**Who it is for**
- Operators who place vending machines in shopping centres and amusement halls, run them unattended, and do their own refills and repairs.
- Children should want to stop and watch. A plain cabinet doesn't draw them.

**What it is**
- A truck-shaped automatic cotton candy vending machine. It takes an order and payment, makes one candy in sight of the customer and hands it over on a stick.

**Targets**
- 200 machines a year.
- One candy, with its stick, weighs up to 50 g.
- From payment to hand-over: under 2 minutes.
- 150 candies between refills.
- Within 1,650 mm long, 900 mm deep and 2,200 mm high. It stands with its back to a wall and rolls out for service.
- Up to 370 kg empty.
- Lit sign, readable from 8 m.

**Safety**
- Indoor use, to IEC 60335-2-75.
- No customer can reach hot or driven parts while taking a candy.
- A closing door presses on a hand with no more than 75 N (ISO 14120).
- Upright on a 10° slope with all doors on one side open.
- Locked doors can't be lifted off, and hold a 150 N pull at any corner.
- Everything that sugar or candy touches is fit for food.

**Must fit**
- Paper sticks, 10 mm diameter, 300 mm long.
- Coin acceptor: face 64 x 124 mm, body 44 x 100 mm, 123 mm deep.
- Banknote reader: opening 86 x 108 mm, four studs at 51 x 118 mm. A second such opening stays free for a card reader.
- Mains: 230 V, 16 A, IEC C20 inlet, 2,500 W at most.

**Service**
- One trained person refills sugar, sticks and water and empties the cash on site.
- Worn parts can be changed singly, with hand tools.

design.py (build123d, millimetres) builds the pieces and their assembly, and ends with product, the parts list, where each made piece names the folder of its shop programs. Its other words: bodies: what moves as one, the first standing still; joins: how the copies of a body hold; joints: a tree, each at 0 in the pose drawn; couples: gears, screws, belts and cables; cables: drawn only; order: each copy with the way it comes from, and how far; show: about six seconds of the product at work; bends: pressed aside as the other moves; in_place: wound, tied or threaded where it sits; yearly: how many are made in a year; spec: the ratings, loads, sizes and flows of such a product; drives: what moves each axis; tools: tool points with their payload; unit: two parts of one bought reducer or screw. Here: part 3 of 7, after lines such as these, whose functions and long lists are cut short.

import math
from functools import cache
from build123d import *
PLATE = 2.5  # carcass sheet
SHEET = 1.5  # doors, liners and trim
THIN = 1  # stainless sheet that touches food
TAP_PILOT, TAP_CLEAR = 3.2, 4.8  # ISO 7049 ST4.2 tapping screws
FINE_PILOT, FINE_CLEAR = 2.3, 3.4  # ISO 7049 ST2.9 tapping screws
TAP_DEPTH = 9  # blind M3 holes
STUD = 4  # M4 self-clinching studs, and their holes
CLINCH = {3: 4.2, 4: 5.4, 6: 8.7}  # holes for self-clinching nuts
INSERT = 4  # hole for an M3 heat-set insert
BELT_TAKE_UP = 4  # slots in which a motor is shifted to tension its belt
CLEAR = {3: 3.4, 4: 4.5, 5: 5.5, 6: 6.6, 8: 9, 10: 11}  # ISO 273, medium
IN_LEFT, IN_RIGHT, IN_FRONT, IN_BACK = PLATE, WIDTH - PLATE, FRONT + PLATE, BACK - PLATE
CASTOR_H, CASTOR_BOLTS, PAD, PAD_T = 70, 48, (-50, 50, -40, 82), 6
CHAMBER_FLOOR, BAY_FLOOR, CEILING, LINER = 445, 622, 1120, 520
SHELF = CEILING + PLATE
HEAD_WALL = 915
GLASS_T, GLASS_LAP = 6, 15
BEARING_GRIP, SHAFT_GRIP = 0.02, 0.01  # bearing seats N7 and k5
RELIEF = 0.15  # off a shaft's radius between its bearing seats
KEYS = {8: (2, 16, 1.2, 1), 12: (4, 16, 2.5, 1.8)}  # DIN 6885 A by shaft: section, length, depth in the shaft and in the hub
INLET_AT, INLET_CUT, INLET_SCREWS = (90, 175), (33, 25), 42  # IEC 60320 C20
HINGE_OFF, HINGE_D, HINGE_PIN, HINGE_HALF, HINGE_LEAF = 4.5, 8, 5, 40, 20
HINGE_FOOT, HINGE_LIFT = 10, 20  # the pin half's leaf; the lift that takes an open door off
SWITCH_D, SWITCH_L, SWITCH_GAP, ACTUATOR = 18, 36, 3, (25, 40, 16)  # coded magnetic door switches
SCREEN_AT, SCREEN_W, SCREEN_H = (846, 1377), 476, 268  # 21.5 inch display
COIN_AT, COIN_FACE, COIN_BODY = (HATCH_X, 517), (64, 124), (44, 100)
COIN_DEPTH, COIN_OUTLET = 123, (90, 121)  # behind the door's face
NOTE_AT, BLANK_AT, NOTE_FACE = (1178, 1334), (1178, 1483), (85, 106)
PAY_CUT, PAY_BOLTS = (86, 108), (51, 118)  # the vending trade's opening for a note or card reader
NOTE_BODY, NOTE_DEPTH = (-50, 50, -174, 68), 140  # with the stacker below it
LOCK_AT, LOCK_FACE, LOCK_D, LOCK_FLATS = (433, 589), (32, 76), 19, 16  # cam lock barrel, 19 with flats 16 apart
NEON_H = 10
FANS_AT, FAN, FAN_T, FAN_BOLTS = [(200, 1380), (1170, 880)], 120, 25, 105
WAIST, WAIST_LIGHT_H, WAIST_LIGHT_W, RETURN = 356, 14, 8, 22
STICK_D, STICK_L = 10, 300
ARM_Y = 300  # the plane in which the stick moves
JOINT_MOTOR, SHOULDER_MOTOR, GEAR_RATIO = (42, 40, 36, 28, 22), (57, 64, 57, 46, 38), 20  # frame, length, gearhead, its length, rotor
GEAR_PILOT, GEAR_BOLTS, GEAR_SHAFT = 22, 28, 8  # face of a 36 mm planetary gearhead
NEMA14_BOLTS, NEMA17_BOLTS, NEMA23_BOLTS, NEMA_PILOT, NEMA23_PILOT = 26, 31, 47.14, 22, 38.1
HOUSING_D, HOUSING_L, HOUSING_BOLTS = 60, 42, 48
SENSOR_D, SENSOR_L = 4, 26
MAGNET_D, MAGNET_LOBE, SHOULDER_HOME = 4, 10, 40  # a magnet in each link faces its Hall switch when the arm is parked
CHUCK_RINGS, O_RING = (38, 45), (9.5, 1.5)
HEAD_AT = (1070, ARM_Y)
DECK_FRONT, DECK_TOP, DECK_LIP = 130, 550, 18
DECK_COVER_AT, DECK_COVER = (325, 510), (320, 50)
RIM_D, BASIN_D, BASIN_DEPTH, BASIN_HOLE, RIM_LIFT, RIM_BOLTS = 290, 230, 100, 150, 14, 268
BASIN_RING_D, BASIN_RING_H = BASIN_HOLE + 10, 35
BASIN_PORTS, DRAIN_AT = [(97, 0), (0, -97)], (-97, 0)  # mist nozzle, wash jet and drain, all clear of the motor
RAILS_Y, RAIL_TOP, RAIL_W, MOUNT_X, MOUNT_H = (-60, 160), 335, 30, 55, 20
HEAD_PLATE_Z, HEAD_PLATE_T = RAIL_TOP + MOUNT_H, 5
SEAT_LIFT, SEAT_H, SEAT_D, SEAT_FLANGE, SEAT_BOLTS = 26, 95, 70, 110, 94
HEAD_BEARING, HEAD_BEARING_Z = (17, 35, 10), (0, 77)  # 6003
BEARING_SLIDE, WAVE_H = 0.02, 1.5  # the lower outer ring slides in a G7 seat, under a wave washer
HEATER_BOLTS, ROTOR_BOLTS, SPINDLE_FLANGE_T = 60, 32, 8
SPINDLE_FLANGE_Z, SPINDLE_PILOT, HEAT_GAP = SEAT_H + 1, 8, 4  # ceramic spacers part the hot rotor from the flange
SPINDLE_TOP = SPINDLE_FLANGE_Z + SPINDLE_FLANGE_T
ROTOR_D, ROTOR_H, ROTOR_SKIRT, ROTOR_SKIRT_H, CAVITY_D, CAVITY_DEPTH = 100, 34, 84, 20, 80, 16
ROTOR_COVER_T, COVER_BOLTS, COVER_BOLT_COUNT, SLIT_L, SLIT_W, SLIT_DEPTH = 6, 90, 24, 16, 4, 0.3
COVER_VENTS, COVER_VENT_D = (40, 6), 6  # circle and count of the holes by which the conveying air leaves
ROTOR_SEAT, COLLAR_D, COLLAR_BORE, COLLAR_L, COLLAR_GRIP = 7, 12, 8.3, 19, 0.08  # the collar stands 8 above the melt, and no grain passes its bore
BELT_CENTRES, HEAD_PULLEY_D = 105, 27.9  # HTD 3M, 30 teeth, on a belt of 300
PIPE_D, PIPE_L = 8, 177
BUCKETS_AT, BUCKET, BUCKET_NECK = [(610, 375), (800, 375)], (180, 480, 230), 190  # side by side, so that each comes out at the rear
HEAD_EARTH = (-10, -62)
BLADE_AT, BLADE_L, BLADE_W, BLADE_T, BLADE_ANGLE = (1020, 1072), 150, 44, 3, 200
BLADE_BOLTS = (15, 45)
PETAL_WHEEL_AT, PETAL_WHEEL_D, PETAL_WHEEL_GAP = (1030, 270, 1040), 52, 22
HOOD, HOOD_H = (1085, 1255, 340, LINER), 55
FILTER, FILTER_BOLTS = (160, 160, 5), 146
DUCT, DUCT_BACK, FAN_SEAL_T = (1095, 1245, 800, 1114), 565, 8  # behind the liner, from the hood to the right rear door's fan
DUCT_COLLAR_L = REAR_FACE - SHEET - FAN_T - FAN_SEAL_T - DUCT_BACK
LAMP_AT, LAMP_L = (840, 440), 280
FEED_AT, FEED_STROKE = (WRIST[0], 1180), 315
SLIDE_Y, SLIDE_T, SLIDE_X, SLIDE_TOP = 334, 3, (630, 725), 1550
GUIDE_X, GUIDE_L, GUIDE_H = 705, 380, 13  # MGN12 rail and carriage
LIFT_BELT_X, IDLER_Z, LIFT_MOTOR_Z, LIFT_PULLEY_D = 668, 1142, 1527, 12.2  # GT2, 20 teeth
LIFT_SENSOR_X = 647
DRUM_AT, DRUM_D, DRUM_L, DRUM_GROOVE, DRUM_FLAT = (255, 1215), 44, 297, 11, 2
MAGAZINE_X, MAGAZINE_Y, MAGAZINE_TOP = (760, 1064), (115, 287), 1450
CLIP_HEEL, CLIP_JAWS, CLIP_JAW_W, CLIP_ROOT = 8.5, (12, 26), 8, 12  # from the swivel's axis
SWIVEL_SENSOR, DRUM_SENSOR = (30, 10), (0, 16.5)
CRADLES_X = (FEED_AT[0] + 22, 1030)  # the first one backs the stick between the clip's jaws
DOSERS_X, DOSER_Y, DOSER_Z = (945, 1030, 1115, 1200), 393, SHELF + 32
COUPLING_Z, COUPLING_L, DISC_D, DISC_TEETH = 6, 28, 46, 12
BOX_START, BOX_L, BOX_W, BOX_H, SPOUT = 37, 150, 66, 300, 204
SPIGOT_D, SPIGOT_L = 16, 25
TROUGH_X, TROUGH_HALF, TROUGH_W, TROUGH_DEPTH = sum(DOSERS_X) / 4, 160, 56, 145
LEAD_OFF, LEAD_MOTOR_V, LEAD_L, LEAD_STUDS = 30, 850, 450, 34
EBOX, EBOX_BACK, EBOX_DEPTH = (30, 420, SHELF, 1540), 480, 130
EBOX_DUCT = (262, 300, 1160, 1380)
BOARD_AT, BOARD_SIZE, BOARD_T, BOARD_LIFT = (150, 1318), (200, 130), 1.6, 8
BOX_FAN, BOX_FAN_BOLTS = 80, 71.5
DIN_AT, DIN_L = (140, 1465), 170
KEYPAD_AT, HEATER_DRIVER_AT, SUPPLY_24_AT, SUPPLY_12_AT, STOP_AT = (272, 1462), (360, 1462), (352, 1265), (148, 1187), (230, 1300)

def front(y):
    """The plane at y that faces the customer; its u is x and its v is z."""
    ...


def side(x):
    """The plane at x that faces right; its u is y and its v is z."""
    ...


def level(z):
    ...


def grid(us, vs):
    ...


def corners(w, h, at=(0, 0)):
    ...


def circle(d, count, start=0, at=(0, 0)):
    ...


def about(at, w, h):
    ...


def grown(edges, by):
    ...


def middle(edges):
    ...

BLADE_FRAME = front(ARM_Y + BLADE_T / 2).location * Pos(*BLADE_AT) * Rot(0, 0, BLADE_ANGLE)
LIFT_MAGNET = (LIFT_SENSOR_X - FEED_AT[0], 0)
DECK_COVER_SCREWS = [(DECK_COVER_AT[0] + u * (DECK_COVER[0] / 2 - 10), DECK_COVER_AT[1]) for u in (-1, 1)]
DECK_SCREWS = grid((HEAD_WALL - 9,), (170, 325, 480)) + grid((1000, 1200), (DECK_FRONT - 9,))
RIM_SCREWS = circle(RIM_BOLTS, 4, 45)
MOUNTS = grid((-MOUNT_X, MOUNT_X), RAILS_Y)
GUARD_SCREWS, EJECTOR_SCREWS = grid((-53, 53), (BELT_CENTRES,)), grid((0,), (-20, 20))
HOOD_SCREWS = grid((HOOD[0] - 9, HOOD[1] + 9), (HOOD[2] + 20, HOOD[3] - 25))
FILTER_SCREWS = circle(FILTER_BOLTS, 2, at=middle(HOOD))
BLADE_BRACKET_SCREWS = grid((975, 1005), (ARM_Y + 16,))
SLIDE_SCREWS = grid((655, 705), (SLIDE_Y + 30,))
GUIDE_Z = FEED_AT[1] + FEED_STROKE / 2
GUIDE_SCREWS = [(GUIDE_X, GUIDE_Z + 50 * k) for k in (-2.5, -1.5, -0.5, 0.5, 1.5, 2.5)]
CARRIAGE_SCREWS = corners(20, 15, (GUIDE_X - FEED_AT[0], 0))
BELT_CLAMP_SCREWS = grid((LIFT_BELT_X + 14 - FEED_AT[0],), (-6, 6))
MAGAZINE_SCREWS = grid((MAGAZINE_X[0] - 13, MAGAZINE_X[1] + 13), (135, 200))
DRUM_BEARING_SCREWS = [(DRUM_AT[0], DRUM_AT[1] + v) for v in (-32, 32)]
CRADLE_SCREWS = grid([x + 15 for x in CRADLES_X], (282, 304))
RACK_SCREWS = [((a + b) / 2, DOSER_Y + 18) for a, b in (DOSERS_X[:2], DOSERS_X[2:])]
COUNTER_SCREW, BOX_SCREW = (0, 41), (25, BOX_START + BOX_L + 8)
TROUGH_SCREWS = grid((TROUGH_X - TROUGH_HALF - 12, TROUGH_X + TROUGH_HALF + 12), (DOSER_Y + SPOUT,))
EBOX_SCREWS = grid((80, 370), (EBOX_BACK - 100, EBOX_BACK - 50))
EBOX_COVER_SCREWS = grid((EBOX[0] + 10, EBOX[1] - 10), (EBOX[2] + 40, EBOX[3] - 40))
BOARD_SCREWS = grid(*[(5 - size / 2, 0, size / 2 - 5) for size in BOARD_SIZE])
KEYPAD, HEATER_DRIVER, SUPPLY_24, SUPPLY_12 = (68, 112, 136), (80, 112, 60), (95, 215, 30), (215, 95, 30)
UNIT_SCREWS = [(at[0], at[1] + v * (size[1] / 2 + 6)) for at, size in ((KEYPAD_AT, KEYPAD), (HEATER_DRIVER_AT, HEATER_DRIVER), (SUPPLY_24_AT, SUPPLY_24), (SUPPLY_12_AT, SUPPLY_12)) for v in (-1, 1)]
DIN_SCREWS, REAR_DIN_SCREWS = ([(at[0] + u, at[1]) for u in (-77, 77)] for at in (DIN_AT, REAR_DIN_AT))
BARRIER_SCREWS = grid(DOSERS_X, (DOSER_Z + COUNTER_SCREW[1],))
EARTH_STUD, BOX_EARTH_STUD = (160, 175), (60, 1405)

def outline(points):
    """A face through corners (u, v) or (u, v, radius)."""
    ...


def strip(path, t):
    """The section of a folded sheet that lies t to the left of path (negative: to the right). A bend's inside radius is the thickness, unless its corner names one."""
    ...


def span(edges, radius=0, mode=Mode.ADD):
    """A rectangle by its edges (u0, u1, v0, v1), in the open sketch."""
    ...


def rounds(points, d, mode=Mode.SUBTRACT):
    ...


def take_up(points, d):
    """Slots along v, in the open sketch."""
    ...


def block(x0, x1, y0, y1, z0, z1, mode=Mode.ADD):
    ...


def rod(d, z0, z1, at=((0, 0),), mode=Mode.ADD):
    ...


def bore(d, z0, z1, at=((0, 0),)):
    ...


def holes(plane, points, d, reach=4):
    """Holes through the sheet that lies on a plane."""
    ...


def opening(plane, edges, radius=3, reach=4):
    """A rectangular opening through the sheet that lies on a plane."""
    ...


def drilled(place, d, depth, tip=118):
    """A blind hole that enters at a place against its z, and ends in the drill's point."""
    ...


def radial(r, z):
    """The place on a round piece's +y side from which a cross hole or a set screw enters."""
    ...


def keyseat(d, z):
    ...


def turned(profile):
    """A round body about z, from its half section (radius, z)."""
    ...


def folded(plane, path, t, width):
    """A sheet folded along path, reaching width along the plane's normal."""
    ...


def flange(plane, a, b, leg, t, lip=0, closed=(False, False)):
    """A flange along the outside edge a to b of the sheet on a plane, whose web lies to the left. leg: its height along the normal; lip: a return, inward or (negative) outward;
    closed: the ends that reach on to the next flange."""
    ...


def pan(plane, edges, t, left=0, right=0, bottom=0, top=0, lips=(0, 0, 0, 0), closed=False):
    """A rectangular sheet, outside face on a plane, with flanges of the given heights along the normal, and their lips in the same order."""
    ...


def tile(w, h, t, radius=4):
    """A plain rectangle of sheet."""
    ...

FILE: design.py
# Deck, basin and spinning head


def make_deck():
    with BuildPart() as deck:
        drop = CHAMBER_FLOOR + SHEET - DECK_TOP
        pan(level(DECK_TOP), (HEAD_WALL, IN_RIGHT - 1, DECK_FRONT, LINER - 1), SHEET, left=drop, bottom=drop, right=-DECK_LIP, top=-DECK_LIP, lips=(-DECK_LIP, 0, -DECK_LIP, 0), closed=True)
        holes(level(DECK_TOP), [HEAD_AT], BASIN_D + 6)
        holes(level(DECK_TOP), circle(RIM_BOLTS, 4, 45, HEAD_AT), TAP_PILOT)
        holes(level(CHAMBER_FLOOR + SHEET), DECK_SCREWS, TAP_CLEAR)
        opening(side(HEAD_WALL), about(DECK_COVER_AT, DECK_COVER[0] - 40, DECK_COVER[1] - 12))  # to the drain's hose
        holes(side(HEAD_WALL), DECK_COVER_SCREWS, TAP_PILOT)
    return deck.part


def make_deck_cover():
    with BuildPart() as cover:
        with BuildSketch():
            span(about(DECK_COVER_AT, *DECK_COVER), 3)
            rounds(DECK_COVER_SCREWS, TAP_CLEAR)
        extrude(amount=THIN)
    return cover.part


def basin_path():
    """The basin's inside, from the centre hole to the rim's edge."""
    return [(BASIN_HOLE / 2, THIN - BASIN_DEPTH), (BASIN_D / 2, THIN - BASIN_DEPTH, 6), (BASIN_D / 2, 0, 4), (RIM_D / 2, 0)]


def make_basin():
    with BuildPart() as basin:
        revolve(Plane.XZ * strip(basin_path(), -THIN), Axis.Z)
        holes(Plane.XY, RIM_SCREWS, TAP_CLEAR)
        holes(level(-BASIN_DEPTH), BASIN_PORTS, 8.5)
        holes(level(-BASIN_DEPTH), [DRAIN_AT], SPIGOT_D - 2 * THIN)
    return basin.part


def make_basin_ring():
    with BuildPart() as ring:
        rod(BASIN_RING_D, 0, BASIN_RING_H)
        bore(BASIN_RING_D - 2 * THIN, 0, BASIN_RING_H)
        block(0, BASIN_HOLE, -0.1, 0.1, 0, BASIN_RING_H, Mode.SUBTRACT)  # welded seam
    return ring.part


def make_head_plate():
    with BuildPart() as plate:
        with BuildSketch():
            span((-75, 75, RAILS_Y[0] - 18, RAILS_Y[1] + 18), 8)
            rounds(MOUNTS, CLEAR[6])
            Circle(6, mode=Mode.SUBTRACT)
            rounds(circle(SEAT_BOLTS, 4, 45), 5)
            take_up([(0, BELT_CENTRES)], NEMA23_PILOT + 0.4)
            take_up(corners(NEMA23_BOLTS, NEMA23_BOLTS, (0, BELT_CENTRES)), CLEAR[5])
            rounds([HEAD_EARTH], STUD)
            rounds(GUARD_SCREWS + EJECTOR_SCREWS, 4)
        extrude(amount=HEAD_PLATE_T)
    return plate.part


def seat_profile():
    r, flange_r, seat = SEAT_D / 2, SEAT_FLANGE / 2, (HEAD_BEARING[1] - BEARING_GRIP) / 2
    outside = [(flange_r - 0.5, 0), (flange_r, 0.5), (flange_r, 7.5), (flange_r - 0.5, 8), (r, 8), (r, SEAT_H - 0.5), (r - 0.5, SEAT_H)]
    slip, deep = (HEAD_BEARING[1] + BEARING_SLIDE) / 2, HEAD_BEARING[2] + WAVE_H
    inside = [(slip + 0.5, 0), (slip, 0.5), (slip, deep), (12.5, deep), (12.5, HEAD_BEARING_Z[1]), (seat, HEAD_BEARING_Z[1]), (seat, SEAT_H - 0.5), (seat + 0.5, SEAT_H)]
    return outside, inside


def make_head_seat():
    with BuildPart() as seat:
        outside, inside = seat_profile()
        turned(outside + inside[::-1])
        bore(CLEAR[5], 0, 8, circle(SEAT_BOLTS, 4, 45))
        for x, y in circle(HEATER_BOLTS, 3):
            drilled(Pos(x, y, SEAT_H), 3, TAP_DEPTH)
    return seat.part


def relief(r, start, end):
    """The thinner length between two bearing seats."""
    ramp = math.copysign(1, end - start)
    return [(r, start), (r - RELIEF, start + ramp), (r - RELIEF, end - ramp), (r, end)]


def spindle_profile():
    """The outside, the relief that is turned into it, and the bore."""
    r, shoulder, tip = HEAD_BEARING[0] / 2, HEAD_BEARING_Z[1] + HEAD_BEARING[2], SPINDLE_TOP + SPINDLE_PILOT
    seat = r + SHAFT_GRIP / 2
    outside = [(r - 0.5, -23), (r - 0.01, -22.5), (r - 0.01, -1), (seat, 0), (seat, shoulder), (10.5, shoulder), (10.5, SPINDLE_FLANGE_Z), (22, SPINDLE_FLANGE_Z), (22, SPINDLE_TOP), (r - 0.01, SPINDLE_TOP), (r - 0.01, tip - 0.5), (r - 0.5, tip)]
    return outside, relief(seat, HEAD_BEARING[2], HEAD_BEARING_Z[1]), [(5, -23), (5, tip)]


def make_spindle():
    with BuildPart() as spindle:
        outside, waist, inside = spindle_profile()
        turned(outside[:4] + waist + outside[4:] + inside[::-1])
        bore(4, SPINDLE_FLANGE_Z, SPINDLE_TOP, circle(ROTOR_BOLTS, 4, 45))
    return spindle.part


def rotor_profile():
    r, skirt_r, floor = ROTOR_D / 2, ROTOR_SKIRT / 2, ROTOR_H - CAVITY_DEPTH
    outside = [(skirt_r - 0.5, 0), (skirt_r, 0.5), (skirt_r, ROTOR_SKIRT_H), (r, ROTOR_SKIRT_H), (r, ROTOR_H)]
    inside = [(9, 0), (8.5, 0.5), (8.5, ROTOR_SEAT), (COLLAR_D / 2, ROTOR_SEAT), (COLLAR_D / 2, floor), (CAVITY_D / 2, floor), (CAVITY_D / 2, ROTOR_H)]
    return outside, inside


def make_rotor():
    with BuildPart() as rotor:
        outside, inside = rotor_profile()
        turned(outside + inside[::-1])
        bore(CLEAR[4], 0, ROTOR_H, circle(ROTOR_BOLTS, 4, 45))
        for x, y in circle(COVER_BOLTS, COVER_BOLT_COUNT):
            drilled(Pos(x, y, ROTOR_H), 3, TAP_DEPTH)
    return rotor.part


def collar_profile():
    r = (COLLAR_D + COLLAR_GRIP) / 2
    return [(r - 0.5, 0), (r, 1), (r, COLLAR_L)]


def make_feed_collar():
    with BuildPart() as collar:
        turned([(COLLAR_BORE / 2, 0), *collar_profile(), (COLLAR_BORE / 2, COLLAR_L)])
    return collar.part


def make_rotor_cover():
    with BuildPart() as cover:
        r = ROTOR_D / 2
        turned([(0, 0), (r, 0), (r, ROTOR_COVER_T - 0.5), (r - 0.5, ROTOR_COVER_T), (0, ROTOR_COVER_T)])
        bore(CLEAR[3], 0, ROTOR_COVER_T, circle(COVER_BOLTS, COVER_BOLT_COUNT))
        bore(COVER_VENT_D, 0, ROTOR_COVER_T, circle(*COVER_VENTS))
        with BuildSketch():
            with PolarLocations(COVER_BOLTS / 2, COVER_BOLT_COUNT, 180 / COVER_BOLT_COUNT):
                SlotCenterToCenter(SLIT_L, SLIT_W)  # the floss leaves by these slits
        extrude(amount=SLIT_DEPTH, mode=Mode.SUBTRACT)
    return cover.part


def make_fan_ring():
    with BuildPart() as ring:
        with BuildSketch():
            Circle(ROTOR_D / 2 - 2)
            with PolarLocations(0, 4):
                span((40, 68, 0, 10))
            Circle(ROTOR_SKIRT / 2 + 0.15, mode=Mode.SUBTRACT)
        extrude(amount=SHEET)
        for x, y in circle(2, 4):
            folded(Plane((53 * x, 53 * y, 0), x_dir=(-y, x, 0), z_dir=(x, y, 0)), [(2, 0), (-2, 0), (-12, 7)], -SHEET, 15)  # a blade that lifts the floss
    return ring.part


def make_belt_guard():
    with BuildPart() as guard:
        folded(front(40), [(-62, 0), (-44, 0), (-44, 32), (44, 32), (44, 0), (62, 0)], SHEET, 80)
        holes(Plane.XY, [(u, 0) for u, _ in GUARD_SCREWS], CLEAR[4])
    return guard.part


def make_feed_pipe():
    with BuildPart() as pipe:
        rod(PIPE_D, 0, PIPE_L)
        bore(PIPE_D - 2, 0, PIPE_L)
    return pipe.part


# Under the ceiling


def make_hood():
    with BuildPart() as hood:
        plane = level(CEILING - HOOD_H)
        pan(plane, HOOD, SHEET, left=HOOD_H, right=HOOD_H, bottom=HOOD_H, lips=(-DECK_LIP, -DECK_LIP, 0, 0), closed=True)
        holes(level(CEILING), HOOD_SCREWS, TAP_CLEAR)
        holes(plane, FILTER_SCREWS, CLINCH[4])
        with BuildSketch(plane):
            with Locations(middle(HOOD)), GridLocations(12, 1, 11, 1):
                SlotOverall(130, 6, rotation=90)
        extrude(amount=SHEET, mode=Mode.SUBTRACT)
    return hood.part


def make_duct():
    with BuildPart() as duct:
        depth = DUCT_BACK - LINER - SHEET
        pan(front(DUCT_BACK), DUCT, SHEET, depth, depth, depth, depth, closed=True)
        holes(front(DUCT_BACK), [FANS_AT[1]], FAN - 2 * SHEET - 1)
    return duct.part


def make_duct_collar():
    with BuildPart() as collar:
        rod(FAN, 0, DUCT_COLLAR_L)
        bore(FAN - 2 * SHEET, 0, DUCT_COLLAR_L)
        block(0, FAN, -0.1, 0.1, 0, DUCT_COLLAR_L, Mode.SUBTRACT)  # welded seam
    return collar.part


def make_blade():
    with BuildPart() as blade:
        with BuildSketch():
            add(outline([(0, -BLADE_W / 2, 3), (BLADE_L, -BLADE_W / 2, 3), (BLADE_L, BLADE_W / 2, 30), (0, BLADE_W / 2, 3)]))
            rounds(grid(BLADE_BOLTS, (0,)), CLEAR[4])
        extrude(amount=BLADE_T)
    return blade.part


def make_blade_bracket():
    with BuildPart() as bracket:
        y, (x, wheel_y, wheel_z) = ARM_Y + BLADE_T / 2, PETAL_WHEEL_AT
        edge, plane, k = x + 4 + PLATE, front(y + PLATE), 2 * PLATE
        with BuildSketch(plane):
            add(outline([(962, CEILING - k), (962, 1044, 4), (edge - k, wheel_z - 12), (edge - k, CEILING - k)]))
            rounds([((BLADE_FRAME * Pos(u, 0)).position.X, (BLADE_FRAME * Pos(u, 0)).position.Z) for u in BLADE_BOLTS], CLEAR[4])
        extrude(amount=PLATE)
        flange(front(y), (edge - k, CEILING), (962, CEILING), -24, PLATE)
        flange(plane, (edge, wheel_z - 12), (edge, wheel_z + 12), y + PLATE - wheel_y + 9, PLATE)
        holes(level(CEILING), BLADE_BRACKET_SCREWS, TAP_CLEAR)
        holes(side(edge), [(wheel_y, wheel_z)], CLEAR[4])
    return bracket.part


def make_petal_wheel():
    with BuildPart() as wheel:
        with BuildSketch():
            Circle(PETAL_WHEEL_D / 2)
            Circle(PETAL_WHEEL_D / 2 - 4, mode=Mode.SUBTRACT)
            with PolarLocations(0, 4, 45):
                span((0, PETAL_WHEEL_D / 2 - 2, -2, 2))
            Circle(7)
            Circle(CLEAR[4] / 2, mode=Mode.SUBTRACT)
        extrude(amount=PLATE)
    return wheel.part


# Stick feeder


def make_slide_plate():
    with BuildPart() as plate:
        plane = front(SLIDE_Y)
        pan(plane, (*SLIDE_X, SHELF, SLIDE_TOP), SLIDE_T, left=-25, bottom=-45)
        holes(level(SHELF), SLIDE_SCREWS, TAP_CLEAR)
        holes(plane, GUIDE_SCREWS + [(LIFT_BELT_X, IDLER_Z)], 3)
        with BuildSketch(plane):
            for points, d in (([(LIFT_BELT_X, LIFT_MOTOR_Z)], NEMA_PILOT + 0.3), (corners(NEMA17_BOLTS, NEMA17_BOLTS, (LIFT_BELT_X, LIFT_MOTOR_Z)), CLEAR[3])):
                with Locations(*points):
                    SlotCenterToCenter(BELT_TAKE_UP, d, rotation=90)
        extrude(amount=-SLIDE_T, mode=Mode.SUBTRACT)
        holes(plane, [(LIFT_SENSOR_X, FEED_AT[1])], SENSOR_D + 0.2)
    return plate.part


def make_carriage_plate():
    with BuildPart() as plate:
        with BuildSketch():
            span((LIFT_SENSOR_X - 7 - FEED_AT[0], SWIVEL_SENSOR[0] + 6, -20, 20), 4)
            rounds([SWIVEL_SENSOR], SENSOR_D + 0.2)
            rounds([LIFT_MAGNET], MAGNET_D + 0.2)
            Circle(NEMA_PILOT / 2 + 0.15, mode=Mode.SUBTRACT)
            rounds(corners(NEMA14_BOLTS, NEMA14_BOLTS) + CARRIAGE_SCREWS + BELT_CLAMP_SCREWS, CLEAR[3])
        extrude(amount=SLIDE_T)
    return plate.part


def make_belt_clamp():
    with BuildPart() as clamp:
        run = LIFT_PULLEY_D / 2 + 0.45
        block(2, 19, -12, 12, -12, 0)
        block(run - 0.55, run + 0.55, -12, 12, -12, -3.5, Mode.SUBTRACT)  # takes both ends of the belt
        with Locations((run - 0.9, 0, -7.75)), GridLocations(1, 2, 1, 11):
            Box(0.9, 1.2, 8.5, mode=Mode.SUBTRACT)  # and their GT2 teeth
        bore(FINE_PILOT, -12, 0, [(u + FEED_AT[0] - LIFT_BELT_X, v) for u, v in BELT_CLAMP_SCREWS])
    return clamp.part


CLIP_OFF = SLIDE_Y - GUIDE_H - ARM_Y  # the stick's axis in front of the swivel motor's face

def make_stick_clip():
    """Four leaves, 1.2 thick, snap over the stick with 7 N and press it against the rib; the heel pushes it into the chuck."""
    with BuildPart() as clip:
        r, end, outer = STICK_D / 2, CLIP_JAWS[1] + CLIP_JAW_W, STICK_D / 2 + 1.4
        rod(20, 7, CLIP_OFF + outer)
        block(CLIP_HEEL, end, -11, CLIP_ROOT, CLIP_OFF - outer, CLIP_OFF + outer, Mode.SUBTRACT)
        block(0, CLIP_HEEL, 0, CLIP_ROOT, CLIP_OFF - outer, CLIP_OFF + outer)
        block(0, end, CLIP_ROOT, CLIP_ROOT + 3, CLIP_OFF - outer, CLIP_OFF + outer)
        leaf = [(CLIP_ROOT, r + 0.2), (0, r + 0.2), (-2.5, r - 1.1), (-7, r + 0.9), (-7, r + 1.9), (-3, outer), (CLIP_ROOT, outer)]
        for u in CLIP_JAWS:
            block(u, u + CLIP_JAW_W, r, CLIP_ROOT, CLIP_OFF - 1.5, CLIP_OFF + 1.5)
            with BuildSketch(side(u)):
                for way in (-1, 1):
                    add(outline([(v, CLIP_OFF + way * off) for v, off in leaf]))
            extrude(amount=CLIP_JAW_W)
        bore(5.1, 7, CLIP_OFF + outer)
        drilled(radial(10, 11), CLEAR[3], 8.2)
        drilled(radial(10, 11), INSERT, 4.4)
    return clip.part


def magazine_end(x, way):
    """An end plate whose inside is at x; its foot turns out by way."""
    y0, y1 = MAGAZINE_Y
    with BuildSketch(side(x)) as web:
        add(outline([(y0, SHELF + 2 * SHEET), (y1, SHELF + 2 * SHEET), (y1, MAGAZINE_TOP, 5), (y0, MAGAZINE_TOP, 5)]))
    extrude(web.sketch, amount=way * SHEET)
    flange(side(x), (y0, SHELF), (y1, SHELF), way * RETURN, SHEET)
    holes(level(SHELF), MAGAZINE_SCREWS, TAP_CLEAR)


def make_left_magazine_end():
    with BuildPart() as end:
        magazine_end(MAGAZINE_X[0], -1)
        holes(side(MAGAZINE_X[0]), [DRUM_AT], DRUM_D + 2)
        holes(side(MAGAZINE_X[0]), DRUM_BEARING_SCREWS, FINE_PILOT)
    return end.part


def make_right_magazine_end():
    with BuildPart() as end:
        magazine_end(MAGAZINE_X[1], 1)
        holes(side(MAGAZINE_X[1]), [DRUM_AT], GEAR_PILOT + 0.3)
        holes(side(MAGAZINE_X[1]), circle(GEAR_BOLTS, 4, 45, DRUM_AT), CLEAR[3])
    return end.part


def make_magazine_floor():
    """It ends level with the drum's axis, so that any arch of less than six sticks stands on the turning drum."""
    with BuildPart() as floor:
        y = MAGAZINE_Y[0] + 6
        folded(side(MAGAZINE_X[0]), [(y, MAGAZINE_TOP - 4), (y, 1310), (DRUM_AT[0] - DRUM_D / 2 - 3, DRUM_AT[1])], SHEET, MAGAZINE_X[1] - MAGAZINE_X[0])
    return floor.part


def make_magazine_back():
    with BuildPart() as back:
        y = DRUM_AT[0] + 14
        folded(side(MAGAZINE_X[0]), [(y, DRUM_AT[1] + 20), (y, MAGAZINE_TOP - 20), (y + 11, MAGAZINE_TOP - 4)], -SHEET, MAGAZINE_X[1] - MAGAZINE_X[0])
    return back.part


DRUM_START, DRUM_SET, DRUM_BORE = 5, 14, 18  # from the drum motor's face; the bore's depth is from the drum's end


def drum_profile():
    r, end = DRUM_D / 2, DRUM_START + DRUM_L
    return [(r - 0.5, DRUM_START), (r, DRUM_START + 0.5), (r, end - 0.5), (r - 0.5, end), (6, end), (6, end + 4.5), (4, end + 4.5), (4, end + 11.5), (3.5, end + 12)]


def make_drum():
    with BuildPart() as drum:
        r, outside = DRUM_D / 2, drum_profile()
        turned([(0, DRUM_START), *outside, (0, outside[-1][1])])
        drilled(Pos(0, 0, DRUM_START) * Rot(180, 0, 0), GEAR_SHAFT, DRUM_BORE)
        block(r - DRUM_GROOVE, r, -DRUM_GROOVE / 2, DRUM_GROOVE / 2, DRUM_START, DRUM_START + DRUM_L, Mode.SUBTRACT)  # carries one stick
        block(-r, DRUM_FLAT - r, -r, r, DRUM_START, DRUM_START + DRUM_L, Mode.SUBTRACT)  # jogs the stack
        drilled(radial(r, DRUM_SET), 4, r - 3)
    return drum.part


def make_drum_bearing():
    with BuildPart() as plate:
        with BuildSketch():
            RectangleRounded(52, 80, 6)
            Circle(4.15, mode=Mode.SUBTRACT)
            rounds([DRUM_SENSOR], SENSOR_D + 0.2)
            rounds([(0, v - DRUM_AT[1]) for _, v in DRUM_BEARING_SCREWS], FINE_CLEAR)
        extrude(amount=SLIDE_T)
    return plate.part


def make_cradle():
    with BuildPart() as cradle:
        vee, y0, y1 = FEED_AT[1] - 7, ARM_Y - 28, ARM_Y + 14
        with BuildSketch(side(0)):
            add(outline([(y0, SHELF + 2 * SHEET), (y1, SHELF + 2 * SHEET), (y1, vee + 12), (y1 - 2, vee + 12), (ARM_Y, vee, 1), (y0 + 5, vee + 23), (y0, vee + 23)]))
        extrude(amount=SHEET)
        flange(side(0), (y0, SHELF), (y1, SHELF), RETURN, SHEET)
        holes(level(SHELF), [(x - CRADLES_X[0], y) for x, y in CRADLE_SCREWS[:2]], TAP_CLEAR)
    return cradle.part


# Sugar dosers


def make_doser_rack():
    with BuildPart() as rack:
        plane = front(DOSER_Y)
        pan(plane, (DOSERS_X[0] - 35, DOSERS_X[-1] + 35, SHELF, DOSER_Z + 50), PLATE, bottom=-30)
        holes(plane, grid(DOSERS_X, (DOSER_Z,)), GEAR_PILOT + 0.3)
        holes(plane, [p for x in DOSERS_X for p in circle(GEAR_BOLTS, 4, 45, (x, DOSER_Z))], CLEAR[3])
        holes(plane, BARRIER_SCREWS, CLINCH[3])
        holes(level(SHELF), RACK_SCREWS, TAP_CLEAR)
    return rack.part


DISC_Z, COUPLING_SET, DOG_W, DOG_DEPTH = (4, 5.5), 10, 4, 7  # from the coupling's end


def coupling_profile():
    outside = [(9.5, 0), (10, 0.5), (10, DISC_Z[0]), (DISC_D / 2, DISC_Z[0]), (DISC_D / 2, DISC_Z[1]), (10, DISC_Z[1]), (10, COUPLING_L - 0.5), (9.5, COUPLING_L)]
    return outside, [(GEAR_SHAFT / 2 + 0.4, 0), (GEAR_SHAFT / 2, 0.4), (GEAR_SHAFT / 2, COUPLING_L)]


def make_coupling():
    with BuildPart() as coupling:
        outside, inside = coupling_profile()
        turned(outside + inside[::-1])
        with BuildSketch(level(DISC_Z[0])):
            with PolarLocations(DISC_D / 2, DISC_TEETH, 180 / DISC_TEETH):
                SlotCenterToCenter(8, 4)  # the light barrier counts these gaps
        extrude(amount=DISC_Z[1] - DISC_Z[0], mode=Mode.SUBTRACT)
        block(-11, 11, -DOG_W / 2, DOG_W / 2, COUPLING_L - DOG_DEPTH, COUPLING_L, Mode.SUBTRACT)  # takes the sugar screw's tang
        drilled(radial(10, COUPLING_SET), 4, 6.8)
    return coupling.part


def trough_path():
    return [(-TROUGH_HALF - 22, 0), (-TROUGH_HALF, 0), (-15, -TROUGH_DEPTH), (15, -TROUGH_DEPTH), (TROUGH_HALF, 0), (TROUGH_HALF + 22, 0)]


def make_trough():
    with BuildPart() as trough:
        folded(front(TROUGH_W / 2), trough_path(), -THIN, TROUGH_W)
        holes(level(-TROUGH_DEPTH), [(0, 0)], SPIGOT_D + 0.2)
        holes(Plane.XY, [(x - TROUGH_X, 0) for x, _ in TROUGH_SCREWS], TAP_CLEAR)
    return trough.part


def make_trough_side():
    with BuildPart() as sheet:
        with BuildSketch():
            add(outline([(-TROUGH_HALF - 5, 0), (-17, -TROUGH_DEPTH - 3), (17, -TROUGH_DEPTH - 3), (TROUGH_HALF + 5, 0)]))
        extrude(amount=THIN)
    return sheet.part


def make_trough_spigot():
    with BuildPart() as spigot:
        rod(SPIGOT_D, -SPIGOT_L, 0)
        bore(SPIGOT_D - 2 * THIN, -SPIGOT_L, 0)
    return spigot.part


# Electrical box


def make_electrical_box():
    with BuildPart() as box:
        plane = front(EBOX_BACK)
        pan(plane, EBOX, SHEET, EBOX_DEPTH, EBOX_DEPTH, EBOX_DEPTH, EBOX_DEPTH, lips=(DECK_LIP, DECK_LIP, 0, 0), closed=True)
        opening(plane, EBOX_DUCT, 10)
        holes(plane, UNIT_SCREWS + DIN_SCREWS + REAR_DIN_SCREWS, TAP_PILOT)
        holes(plane, [(BOARD_AT[0] + u, BOARD_AT[1] + v) for u, v in BOARD_SCREWS], 4.2)
        holes(plane, [BOX_EARTH_STUD], STUD)
        holes(front(EBOX_BACK - EBOX_DEPTH), EBOX_COVER_SCREWS, TAP_PILOT)
        holes(level(SHELF), EBOX_SCREWS, TAP_PILOT)
    return box.part


def make_box_cover():
    with BuildPart() as cover:
        with BuildSketch(front(EBOX_BACK - EBOX_DEPTH)):
            span(grown(EBOX, -1), 3)
            rounds(EBOX_COVER_SCREWS, TAP_CLEAR)
            span(about(KEYPAD_AT, KEYPAD[0] + 2, KEYPAD[1] + 2), 2, Mode.SUBTRACT)
            span(about((DIN_AT[0] - 45, DIN_AT[1]), 40, 48), 2, Mode.SUBTRACT)
            rounds([STOP_AT], 22.3)
            with Locations((140, 1190), (345, 1260)), GridLocations(1, 12, 1, 7):
                SlotOverall(90, 7, mode=Mode.SUBTRACT)
            with Locations(HEATER_DRIVER_AT), GridLocations(1, 10, 1, 6):
                SlotOverall(62, 7, mode=Mode.SUBTRACT)
            rounds(corners(BOX_FAN_BOLTS, BOX_FAN_BOLTS, HEATER_DRIVER_AT), TAP_CLEAR)
        extrude(amount=SHEET)
    return cover.part


def make_motion_board():
    with BuildPart() as board:
        with BuildSketch():
            Rectangle(*BOARD_SIZE)
            rounds(BOARD_SCREWS, 3.2)
        extrude(amount=BOARD_T)
    return board.part


# Standard parts

HEADS = {"socket": {3: (5.5, 3), 4: (7, 4), 5: (8.5, 5), 6: (10, 6)}, "button": {3: (5.7, 1.65), 4: (7.6, 2.2), 5: (9.5, 2.75), 6: (10.5, 3.3), 10: (17.5, 5.5)}, "tapping": {2.9: (5.6, 2.4), 4.2: (8, 3.4)}}
NUTS = {3: (5.5, 2.4), 4: (7, 3.2), 6: (10, 5.2), 8: (13, 4), 10: (16, 8.4)}
CLINCH_BODY = {3: (6.3, 1.5), 4: (7.9, 2), 6: (11, 4)}


def hexagon(across_flats, z0, z1, mode=Mode.ADD):
    with BuildSketch(level(z0)) as sketch:
        RegularPolygon(across_flats / 2, 6, major_radius=False)
    extrude(sketch.sketch, amount=z1 - z0, mode=mode)


@cache
def make_screw(kind, d, length):
    with BuildPart() as screw:
        head, high = HEADS[kind][d]
        r, tip = d / 2, 0.8 * d if kind == "tapping" else 0.12 * d
        crown = [(head / 2, high - 0.3), (head / 2 - 0.3, high)] if kind == "socket" else [(head / 2, 0.35 * high), (0.3 * head, high)]
        turned([(0, -length), (0.4 if kind == "tapping" else r - tip, -length), (r, tip - length), (r, 0), (head / 2, 0), *crown, (0, high)])
        hexagon(0.6 * d, 0.45 * high, high, Mode.SUBTRACT)
    return screw.part


def make_cover_bolt():
    with BuildPart() as bolt:
        hexagon(5.5, 0, 2)
        rod(3, -12, 0)
    return bolt.part


def make_key(d):
    w, length, _, _ = KEYS[d]
    with BuildPart() as key:
        with BuildSketch():
            SlotOverall(length, w)
        extrude(amount=w)
    return key.part


@cache
def make_set_screw(d, length):
    with BuildPart() as screw:
        turned([(0, -length), (0.35 * d, -length), (d / 2, 0.15 * d - length), (d / 2, 0), (0, 0)])
        hexagon(d / 2, -2, 0, Mode.SUBTRACT)
    return screw.part


@cache
def make_nut(d):
    with BuildPart() as nut:
        hexagon(NUTS[d][0], 0, NUTS[d][1])
        bore(d, 0, NUTS[d][1])
    return nut.part


@cache
def make_sleeve(outside, inside, length):
    """Spacers, studs and barrel sensors."""
    with BuildPart() as sleeve:
        rod(outside, 0, length)
        if inside:
            bore(inside, 0, length)
    return sleeve.part


def make_bearing_ring(size, inner):
    d, outside, width = size
    parting = d + 0.32 * (outside - d)
    a, b = (d / 2, parting / 2) if inner else (parting / 2 + 0.1, outside / 2)
    with BuildPart() as ring:
        turned([(a, 0, 0.3), (b, 0, 0.3), (b, width, 0.3), (a, width, 0.3)])
    return ring.part


def make_clinch_nut(d):
    with BuildPart() as nut:
        body, high = CLINCH_BODY[d]
        rod(CLINCH[d], -0.9, 0)
        rod(body, 0, high)
        bore(d, -0.9, high)
    return nut.part


def make_nylon_nut():
    with BuildPart() as nut:
        flats, high = NUTS[6]
        hexagon(flats, 0, high)
        turned([(0, high), (4.7, high), (4, 7), (0, 7)])  # collar with the nylon ring
        bore(6, 0, 7)
    return nut.part


def make_insert():
    with BuildPart() as insert:
        rod(INSERT, -4, 0)
        bore(3, -4, 0)
    return insert.part


def make_stop_nut():
    with BuildPart() as nut:
        rod(29, 0, 6)
        bore(22, 0, 6)
    return nut.part


def make_switch_nut():
    with BuildPart() as nut:
        hexagon(24, 0, 4)
        bore(SWITCH_D, 0, 4)
    return nut.part


def make_ring_terminal():
    with BuildPart() as terminal:
        rod(8.5, 0, 0.8)
        block(0, 10, -2, 2, 0, 0.8)
        with Locations(Pos(13, 0, 2.5) * Rot(0, 90, 0)):
            Cylinder(2.45, 10.5)
        bore(4.3, 0, 0.8)
    return terminal.part


def make_circlip():
    with BuildPart() as clip:
        rod(23.6, 0, 1.2)
        bore(19, 0, 1.2)
        block(-1.5, 1.5, 0, 13, 0, 1.2, Mode.SUBTRACT)
    return clip.part


def make_o_ring():
    with BuildPart() as ring:
        Torus((O_RING[0] + O_RING[1]) / 2, O_RING[1] / 2)
    return ring.part


# Motors: the flange lies on z = 0 and the shaft points to +z, with its flat toward +y or its key toward +x


def stepper_body(size, top, length):
    with BuildSketch(level(top)) as section:
        Rectangle(size, size)
        chamfer(section.vertices(), size / 9)
    extrude(section.sketch, amount=-length)


def motor_face(pilot, shaft, bolts, screw, depth):
    rod(pilot, 0, 2)
    bore(shaft + 0.2, -8, 2)
    bore(screw, -depth, 0, bolts)


@cache
def make_stepper(size, length, bolts, shaft):
    with BuildPart() as motor:
        stepper_body(size, 0, length)
        motor_face(NEMA_PILOT, shaft, corners(bolts, bolts), 3, 5)
    return motor.part


def geared_body(size):
    """A stepper behind its gearhead, with the room for its rotor."""
    frame, length, head, head_length, rotor = size
    rod(head, -head_length, 0)
    stepper_body(frame, -head_length, length)
    bore(rotor + 0.4, 7 - head_length - length, -head_length - 7)
    bore(5.2, 2 - head_length - length, -8)


def make_geared_rotor(size):
    _, length, _, head_length, d = size
    with BuildPart() as rotor:
        rod(5, 2.5 - head_length - length, -8.5)
        rod(d, 8 - head_length - length, -head_length - 8)
    return rotor.part


def make_joint_motor():
    with BuildPart() as motor:
        geared_body(JOINT_MOTOR)
        motor_face(GEAR_PILOT - 0.04, GEAR_SHAFT, circle(GEAR_BOLTS, 4, 45), 3, 7)
    return motor.part


def make_shoulder_motor():
    with BuildPart() as motor:
        geared_body(SHOULDER_MOTOR)
        motor_face(NEMA23_PILOT - 0.04, 12, circle(HOUSING_BOLTS, 4, 45), 4, 10)
    return motor.part


def make_gear_motor():
    with BuildPart() as motor:
        rod(36, -32, 0)
        rod(34, -72, -32)
        motor_face(GEAR_PILOT, GEAR_SHAFT, circle(GEAR_BOLTS, 4, 45), 3, 7)
    return motor.part


def make_head_motor():
    with BuildPart() as motor:
        stepper_body(60, 0, 10)
        rod(58, -95, -10)
        motor_face(NEMA23_PILOT, 8, corners(NEMA23_BOLTS, NEMA23_BOLTS), 5, 8)
    return motor.part


@cache
def make_shaft(d, length, key_z=0):
    with BuildPart() as shaft:
        turned([(0, -7.9), (d / 2, -7.9), (d / 2, length - 0.4), (d / 2 - 0.4, length), (0, length)])
        if key_z:
            keyseat(d, key_z)
        else:
            block(-d / 2, d / 2, flat_at(d), d, 5, length, Mode.SUBTRACT)
    return shaft.part


def flat_at(d):
    return d / 2 - (0.5 if d < 8 else 1)


def make_lead_screw():
    with BuildPart() as screw:
        rod(8, -7.9, LEAD_L)
    return screw.part


def make_lead_nut():
    with BuildPart() as nut:
        rod(22, 0, 4)
        rod(10.2, -4, 12)
        bore(8.1, -4, 12)
        bore(3, 0, 4, grid((-8, 8), (0,)))
    return nut.part


def make_pulley(d, shaft, width, hub, screw, nose=0):
    """A flanged toothed pulley on its hub; the teeth are drawn as their envelope."""
    with BuildPart() as pulley:
        rim = d / 2 + 2
        turned([(shaft / 2, 0), (rim, 0), (rim, hub + 1), (d / 2, hub + 1), (d / 2, hub + width + 2), (rim, hub + width + 2), (rim, hub + width + 3), (shaft / 2, hub + width + 3)])
        if nose:
            rod(nose, hub + width + 3, hub + width + 4)
            bore(shaft, 0, hub + width + 4)
        if screw:
            drilled(radial(rim, hub / 2), screw, rim - shaft / 2 + 0.8)
    return pulley.part


def make_belt(d, centres, width, thick):
    with BuildPart() as belt:
        with BuildSketch():
            with Locations((0, centres / 2)):
                SlotCenterToCenter(centres, d + 2 * thick, rotation=90)
                SlotCenterToCenter(centres, d, rotation=90, mode=Mode.SUBTRACT)
        extrude(amount=width)
    return belt.part


def make_guide_rail():
    with BuildPart() as rail:
        block(-6, 6, -GUIDE_L / 2, GUIDE_L / 2, 0, 8)
        for u in (-6, 5):
            block(u, u + 1, -GUIDE_L / 2, GUIDE_L / 2, 4.5, 6.5, Mode.SUBTRACT)
        spots = [(0, z - GUIDE_Z) for _, z in GUIDE_SCREWS]
        bore(3.5, 0, 8, spots)
        bore(6, 3.5, 8, spots)
    return rail.part


def make_guide_carriage():
    with BuildPart() as carriage:
        block(-13.5, 13.5, -17.5, 17.5, 3, GUIDE_H)
        block(-6.05, 6.05, -18, 18, 0, 8.1, Mode.SUBTRACT)
        for u in (-6.1, 5.1):
            block(u, u + 1, -17.5, 17.5, 4.6, 6.4)
        bore(3, GUIDE_H - 4, GUIDE_H, corners(20, 15))
    return carriage.part


# Cabinet fittings


def make_castor_fork():
    with BuildPart() as fork:
        with BuildSketch():
            RectangleRounded(62, 62, 6)
            rounds(corners(CASTOR_BOLTS, CASTOR_BOLTS), CLEAR[6])
        extrude(amount=-3)
        rod(46, -14, -3)
        with BuildSketch(front(18)):
            add(outline([(-20, -14), (20, -14), (-8, -54, 6), (-30, -54, 6), (-30, -36, 4)]))
        extrude(amount=36)
        block(-40, 30, -14.5, 14.5, -60, -17, Mode.SUBTRACT)
        with BuildSketch(front(11)):
            add(outline([(-18, -14), (-48, -14), (-62, -24), (-61, -26), (-47, -17), (-18, -17)]))  # brake pedal
        extrude(amount=22)
        with Locations(Pos(-18, 0, 25 - CASTOR_H) * Rot(90, 0, 0)):
            Cylinder(4, 37)
    return fork.part


def make_castor_wheel():
    with BuildPart() as wheel:
        turned([(4.05, -14), (25, -14, 4), (25, 14, 4), (4.05, 14)])
    return wheel.part


def make_hinge_pin(hand):
    """The half of a lift-off hinge that is welded to the cabinet."""
    with BuildPart() as half:
        rod(HINGE_D, -HINGE_HALF, 0)
        block(*sorted((0, hand * HINGE_FOOT)), HINGE_OFF - 2, HINGE_OFF, -HINGE_HALF, 0)
        turned([(0, 0), (HINGE_PIN / 2, 0), (HINGE_PIN / 2, 17), (HINGE_PIN / 2 - 1, 18), (0, 18)])
    return half.part


def make_hinge_socket(hand):
    """The half that is welded inside the door's flange."""
    with BuildPart() as half:
        rod(HINGE_D, 0, HINGE_HALF)
        block(*sorted((hand * (SHEET - HINGE_OFF), hand * (SHEET + 2 - HINGE_OFF))), -HINGE_LEAF, -1, 0, HINGE_HALF)
        bore(HINGE_PIN + 0.2, 0, 22)
    return half.part


def lock_barrel(length):
    rod(LOCK_D, -length, 0)
    for v in (-1, 1):
        block(-10, 10, *sorted((v * LOCK_FLATS / 2, v * 10)), -length, 0, Mode.SUBTRACT)


def make_front_lock():
    with BuildPart() as lock:
        lock_barrel(30)
        w, h = LOCK_FACE
        with BuildSketch(side(-w / 2)):
            add(outline([(-h / 2, 0), (h / 2, 0), (h / 2, 10, 2), (8, 24, 3), (-16, 24, 3), (-h / 2, 10, 2)]))
        extrude(amount=w)
        bore(13.1, -30, 24)
    return lock.part


def make_rear_lock():
    with BuildPart() as lock:
        lock_barrel(24)
        turned([(0, 0), (11.5, 0), (11.5, 1.5), (10, 3), (0, 3)])
        bore(13.1, -24, 3)
    return lock.part


def make_lock_plug(face, reach, key):
    """A lock's plug, with a square for the cam behind reach, and its key."""
    with BuildPart() as plug:
        rod(13, -reach, face)
        block(-4, 4, -4, 4, -reach - 2.9, -reach)
        bore(4, -reach - 3, 8 - reach)
        if key:
            with BuildSketch(side(-1)):
                span((-4, 4, face, face + 8))
                span((-11, 11, face + 6, face + 28), 8)
                rounds([(0, face + 22)], 6)
            extrude(amount=2)
        else:
            block(-0.8, 0.8, -4, 4, face - 6, face, Mode.SUBTRACT)
    return plug.part


def make_lock_nut():
    with BuildPart() as nut:
        hexagon(22, 0, 3)
        bore(LOCK_D, 0, 3)
    return nut.part


def make_light_outline(size):
    """A silicone LED strip, laid round a rectangle."""
    *edges, radius, width = size
    with BuildPart() as light:
        with BuildSketch():
            span(grown(edges, width / 2), radius + width / 2)
            span(grown(edges, -width / 2), radius - width / 2, Mode.SUBTRACT)
        extrude(amount=NEON_H)
        fillet(light.faces().sort_by(Axis.Z)[-1].edges(), 3)
    return light.part


def make_waist_light(path):
    with BuildPart() as light:
        extrude(strip([(*p, 1) for p in path], WAIST_LIGHT_W), amount=WAIST_LIGHT_H, dir=(0, 0, 1))
    return light.part


def make_glass(edges):
    return tile(edges[1] - edges[0] + 2 * GLASS_LAP, edges[3] - edges[2] + 2 * GLASS_LAP, GLASS_T)


def make_glass_gasket(edges, t):
    with BuildPart() as gasket:
        with BuildSketch():
            w, h = edges[1] - edges[0], edges[3] - edges[2]
            RectangleRounded(w + 2 * GLASS_LAP, h + 2 * GLASS_LAP, 3)
            RectangleRounded(w + 4, h + 4, 5, mode=Mode.SUBTRACT)
        extrude(amount=t)
    return gasket.part


def make_screen():
    with BuildPart() as screen:
        block(*about((0, 0), SCREEN_W + 20, SCREEN_H + 20), -42, 0)
        block(*about((0, 0), 220, 150), -64, -42)  # computer, amplifier and 4G link
        block(*about((0, 0), SCREEN_W + 80, 230), -2, 0)
        bore(5, -2, 0, corners(SCREEN_W + 64, 200))
    return screen.part


def make_coin_acceptor():
    with BuildPart() as unit:
        with BuildSketch():
            RectangleRounded(*COIN_FACE, 5)
            rounds(corners(52, 112), FINE_CLEAR)
        extrude(amount=3)
        block(*about((0, 0), *COIN_BODY), -COIN_DEPTH, 0)
        block(-2, 2, -COIN_BODY[1] / 2, -30, -COIN_OUTLET[1], -COIN_OUTLET[0], Mode.SUBTRACT)  # good coins fall out here
        with BuildSketch(level(3)):
            with Locations((0, 32)):
                Ellipse(14, 21)
        extrude(amount=6, taper=15)
        block(-1.6, 1.6, 16, 48, -10, 10, Mode.SUBTRACT)  # coin slot
        block(-10, 6, -6, 2, 3, 12)  # reject lever
        block(-2, 4, -24, -6, 3, 8)
        block(-11, 11, -48, -30, -20, 4, Mode.SUBTRACT)  # coin return
    return unit.part


def make_note_acceptor():
    """Its bezel comes through the door from behind."""
    with BuildPart() as unit:
        w, h = NOTE_FACE
        with BuildSketch(side(-w / 2)):
            add(outline([(-h / 2, -SHEET), (h / 2, -SHEET), (h / 2, 14, 3), (24, 26, 3), (22, 38, 4), (6, 38, 4), (4, 14), (-h / 2, 10, 2)]))
        extrude(amount=w)
        block(-39, 39, 24, 28, 4, 40, Mode.SUBTRACT)  # slot for notes up to 77 wide
        block(-32, 32, -44, -4, 9, 20, Mode.SUBTRACT)
        block(*NOTE_BODY, -NOTE_DEPTH, -SHEET)
        bore(5, -NOTE_DEPTH, -SHEET, corners(*PAY_BOLTS))
        bore(14, -NOTE_DEPTH, -SHEET - 2, corners(*PAY_BOLTS))  # room for the nut driver
    return unit.part


def make_inlet():
    with BuildPart() as inlet:
        block(-26, 26, -17, 17, 0, 3)
        block(*about((0, 0), INLET_CUT[0] - 1.5, INLET_CUT[1] - 1.5), -24, 0)
        block(-14.5, 14.5, -10.5, 10.5, -19, 3, Mode.SUBTRACT)
        for u, v in ((-6.5, -4), (6.5, -4), (0, 4)):
            block(u - 2.5, u + 2.5, v - 1, v + 1, -19, -5)
        bore(FINE_CLEAR, 0, 3, grid((-INLET_SCREWS / 2, INLET_SCREWS / 2), (0,)))
    return inlet.part


def make_fan(size, bolts, hole):
    with BuildPart() as fan:
        with BuildSketch():
            RectangleRounded(size, size, 3)
            Circle(size / 2 - 3, mode=Mode.SUBTRACT)
            Circle(size / 6)
            with PolarLocations(0, 7):
                span((size / 8, size / 2 - 2, -size / 20, size / 20))
            rounds(corners(bolts, bolts), hole)
        extrude(amount=FAN_T)
    return fan.part


def make_filter():
    with BuildPart() as mat:
        w, h, t = FILTER
        block(*about((0, 0), w, h), 0, t)
        block(*about((0, 0), w - 28, h - 28), t - 1, t, Mode.SUBTRACT)  # the mesh in its frame
        bore(CLEAR[4], 0, t, circle(FILTER_BOLTS, 2))
    return mat.part


def eared(w, h, depth, ears, hole=TAP_CLEAR):
    """A case that stands on z = 0, with lugs for screws."""
    block(*about((0, 0), w, h), 0, depth)
    for at in ears:
        block(*about((at[0] * 0.9, at[1] * 0.9), 12 + abs(at[0]) * 0.2, 12 + abs(at[1]) * 0.2), 0, 2)
    bore(hole, 0, 2, ears)


def make_module(size):
    """A supply or driver in its own case, with a terminal strip along its lower edge."""
    w, h, depth = size
    with BuildPart() as unit:
        eared(w, h, depth, grid((0,), (-h / 2 - 6, h / 2 + 6)))
        block(-w / 2, w / 2, -h / 2, 16 - h / 2, 16, depth, Mode.SUBTRACT)
        with Locations((0, 8, depth)), GridLocations(7, 1, int(w / 9), 1):
            Box(3, h - 44, 3, mode=Mode.SUBTRACT)
    return unit.part


def make_keypad_drive():
    w, h, depth = KEYPAD
    with BuildPart() as unit:
        eared(w, h, depth, grid((0,), (-h / 2 - 6, h / 2 + 6)))
        block(-24, 24, 20, 42, depth - 1, depth, Mode.SUBTRACT)
        with Locations((0, -14, depth)), GridLocations(17, 15, 3, 3):
            Box(11, 8, 3)
    return unit.part


def make_din_rail():
    with BuildPart() as rail:
        with BuildSketch(side(-DIN_L / 2)):
            add(outline([(-13.5, 0), (13.5, 0), (13.5, 6.5), (17.5, 6.5), (17.5, 7.5), (12.5, 7.5), (12.5, 1), (-12.5, 1), (-12.5, 7.5), (-17.5, 7.5), (-17.5, 6.5), (-13.5, 6.5)]))  # EN 60715 TH35
        extrude(amount=DIN_L)
        bore(TAP_CLEAR, 0, 1, [(u - DIN_AT[0], 0) for u, _ in DIN_SCREWS])
    return rail.part


def make_din_unit(w, h, depth, lever=0):
    with BuildPart() as unit:
        block(-w / 2, w / 2, -h / 2, h / 2, 4, depth - 18)
        block(-w / 2, w / 2, -22.5, 22.5, depth - 18, depth)
        block(-w / 2, w / 2, -17.6, 17.6, 6.4, 7.5, Mode.SUBTRACT)
        block(-w / 2, w / 2, -17.1, 17.1, 4, 6.4, Mode.SUBTRACT)
        if lever:
            block(2 - w / 2, w / 2 - 2, -8, 0, depth, depth + lever)
    return unit.part


def make_stop_button():
    with BuildPart() as button:
        turned([(0, -45), (11, -45), (11, 0), (15, 0), (15, 10), (10, 12), (10, 18), (20, 18), (20, 26, 5), (0, 28)])
    return button.part


def make_pump(d, length):
    with BuildPart() as pump:
        eared(56, 50, 6, grid((-38, 38), (0,)))
        with Locations(Pos(0, 0, d / 2 + 5) * Rot(90, 0, 0)):
            Cylinder(d / 2, length)
        rod(6, d / 2, d + 16, grid((-8, 8), (10 - length / 2,)))
    return pump.part


def make_bucket():
    with BuildPart() as bucket:
        w, d, h = BUCKET
        for wall, mode in ((0, Mode.ADD), (2.5, Mode.SUBTRACT)):
            with BuildSketch(level(wall)):
                RectangleRounded(w - 2 * wall, d - 2 * wall, 30 - wall)
            extrude(amount=h - 2 * wall, mode=mode)
        rod(60, h, h + 20, [(0, BUCKET_NECK)])
        bore(20, h - 3, h + 20, [(0, BUCKET_NECK)])
    return bucket.part


def make_cash_box():
    with BuildPart() as box:
        eared(170, 190, 150, grid((-92, 92), (0,)))
        block(-84, 84, -94, 94, 1, 149, Mode.SUBTRACT)
        block(-16, 16, -94, -34, 148, 150, Mode.SUBTRACT)  # coin slot
        block(-82, 82, -25, 92, 150, 151)  # hinged lid
        rod(22, 151, 154, [(0, 70)])  # and its lock
    return box.part


def make_lamp():
    with BuildPart() as lamp:
        eared(LAMP_L, 40, 16, grid((-LAMP_L / 2 - 8, LAMP_L / 2 + 8), (0,)))
        fillet(lamp.edges().filter_by(Axis.X).group_by(Axis.Z)[-1], 10)
    return lamp.part


def make_speaker():
    with BuildPart() as speaker:
        eared(72, 72, 6, grid((-46, 46), (0,)))
        turned([(0, 6), (34, 6), (20, 22), (22, 22), (22, 36), (0, 36)])
    return speaker.part


def make_limit_sensor():
    with BuildPart() as sensor:
        block(-16, 6, -8, 8, 0, 8)
        bore(FINE_CLEAR, 0, 8)
    return sensor.part


def make_light_barrier():
    with BuildPart() as sensor:
        disc_z = COUPLING_Z + DISC_Z[0] - PLATE
        block(-6, 6, DISC_D / 2 - 4, DISC_D / 2 + 11, 2.5, disc_z + 8)
        block(-6, 6, DISC_D / 2 - 4, DISC_D / 2 + 2, disc_z - 2, disc_z + 3.5, Mode.SUBTRACT)
        block(-6, 6, DISC_D / 2 + 2, COUNTER_SCREW[1] + 5, 0, 2.5)
        bore(FINE_CLEAR, 0, 2.5, [COUNTER_SCREW])
    return sensor.part


def make_sugar_box():
    with BuildPart() as box:
        low, w, end = SHELF - DOSER_Z, BOX_W / 2, BOX_START + BOX_L
        with BuildSketch(level(BOX_START)):
            add(outline([(-w, low), (w, low), (w, BOX_H + low, 8), (-w, BOX_H + low, 8)]))
        extrude(amount=BOX_L)
        with BuildSketch(level(BOX_START + 2)):
            add(outline([(-13, -13, 10), (13, -13, 10), (w - 2, 40), (w - 2, BOX_H + low - 2, 6), (2 - w, BOX_H + low - 2, 6), (2 - w, 40)]))
        extrude(amount=BOX_L - 4, mode=Mode.SUBTRACT)
        with BuildSketch(level(BOX_START + 2)):
            span((2 - w, w - 2, low + 2, -16))
        extrude(amount=BOX_L - 4, mode=Mode.SUBTRACT)
        block(-15, 15, low + 1, 15, end, SPOUT + 14)  # spout
        bore(24, end - 3, SPOUT + 12)
        block(-10, 10, low, 0, SPOUT - 10, SPOUT + 10, Mode.SUBTRACT)
        bore(10.2, BOX_START, BOX_START + 3)
        block(16, w, low, low + 2, end, end + 15)
        holes(front(low), [BOX_SCREW], TAP_CLEAR)
        with Locations(Pos(0, BOX_H + low + 4, end - 40) * Rot(90, 0, 0)):
            Cylinder(24, 8)  # filler cap
    return box.part
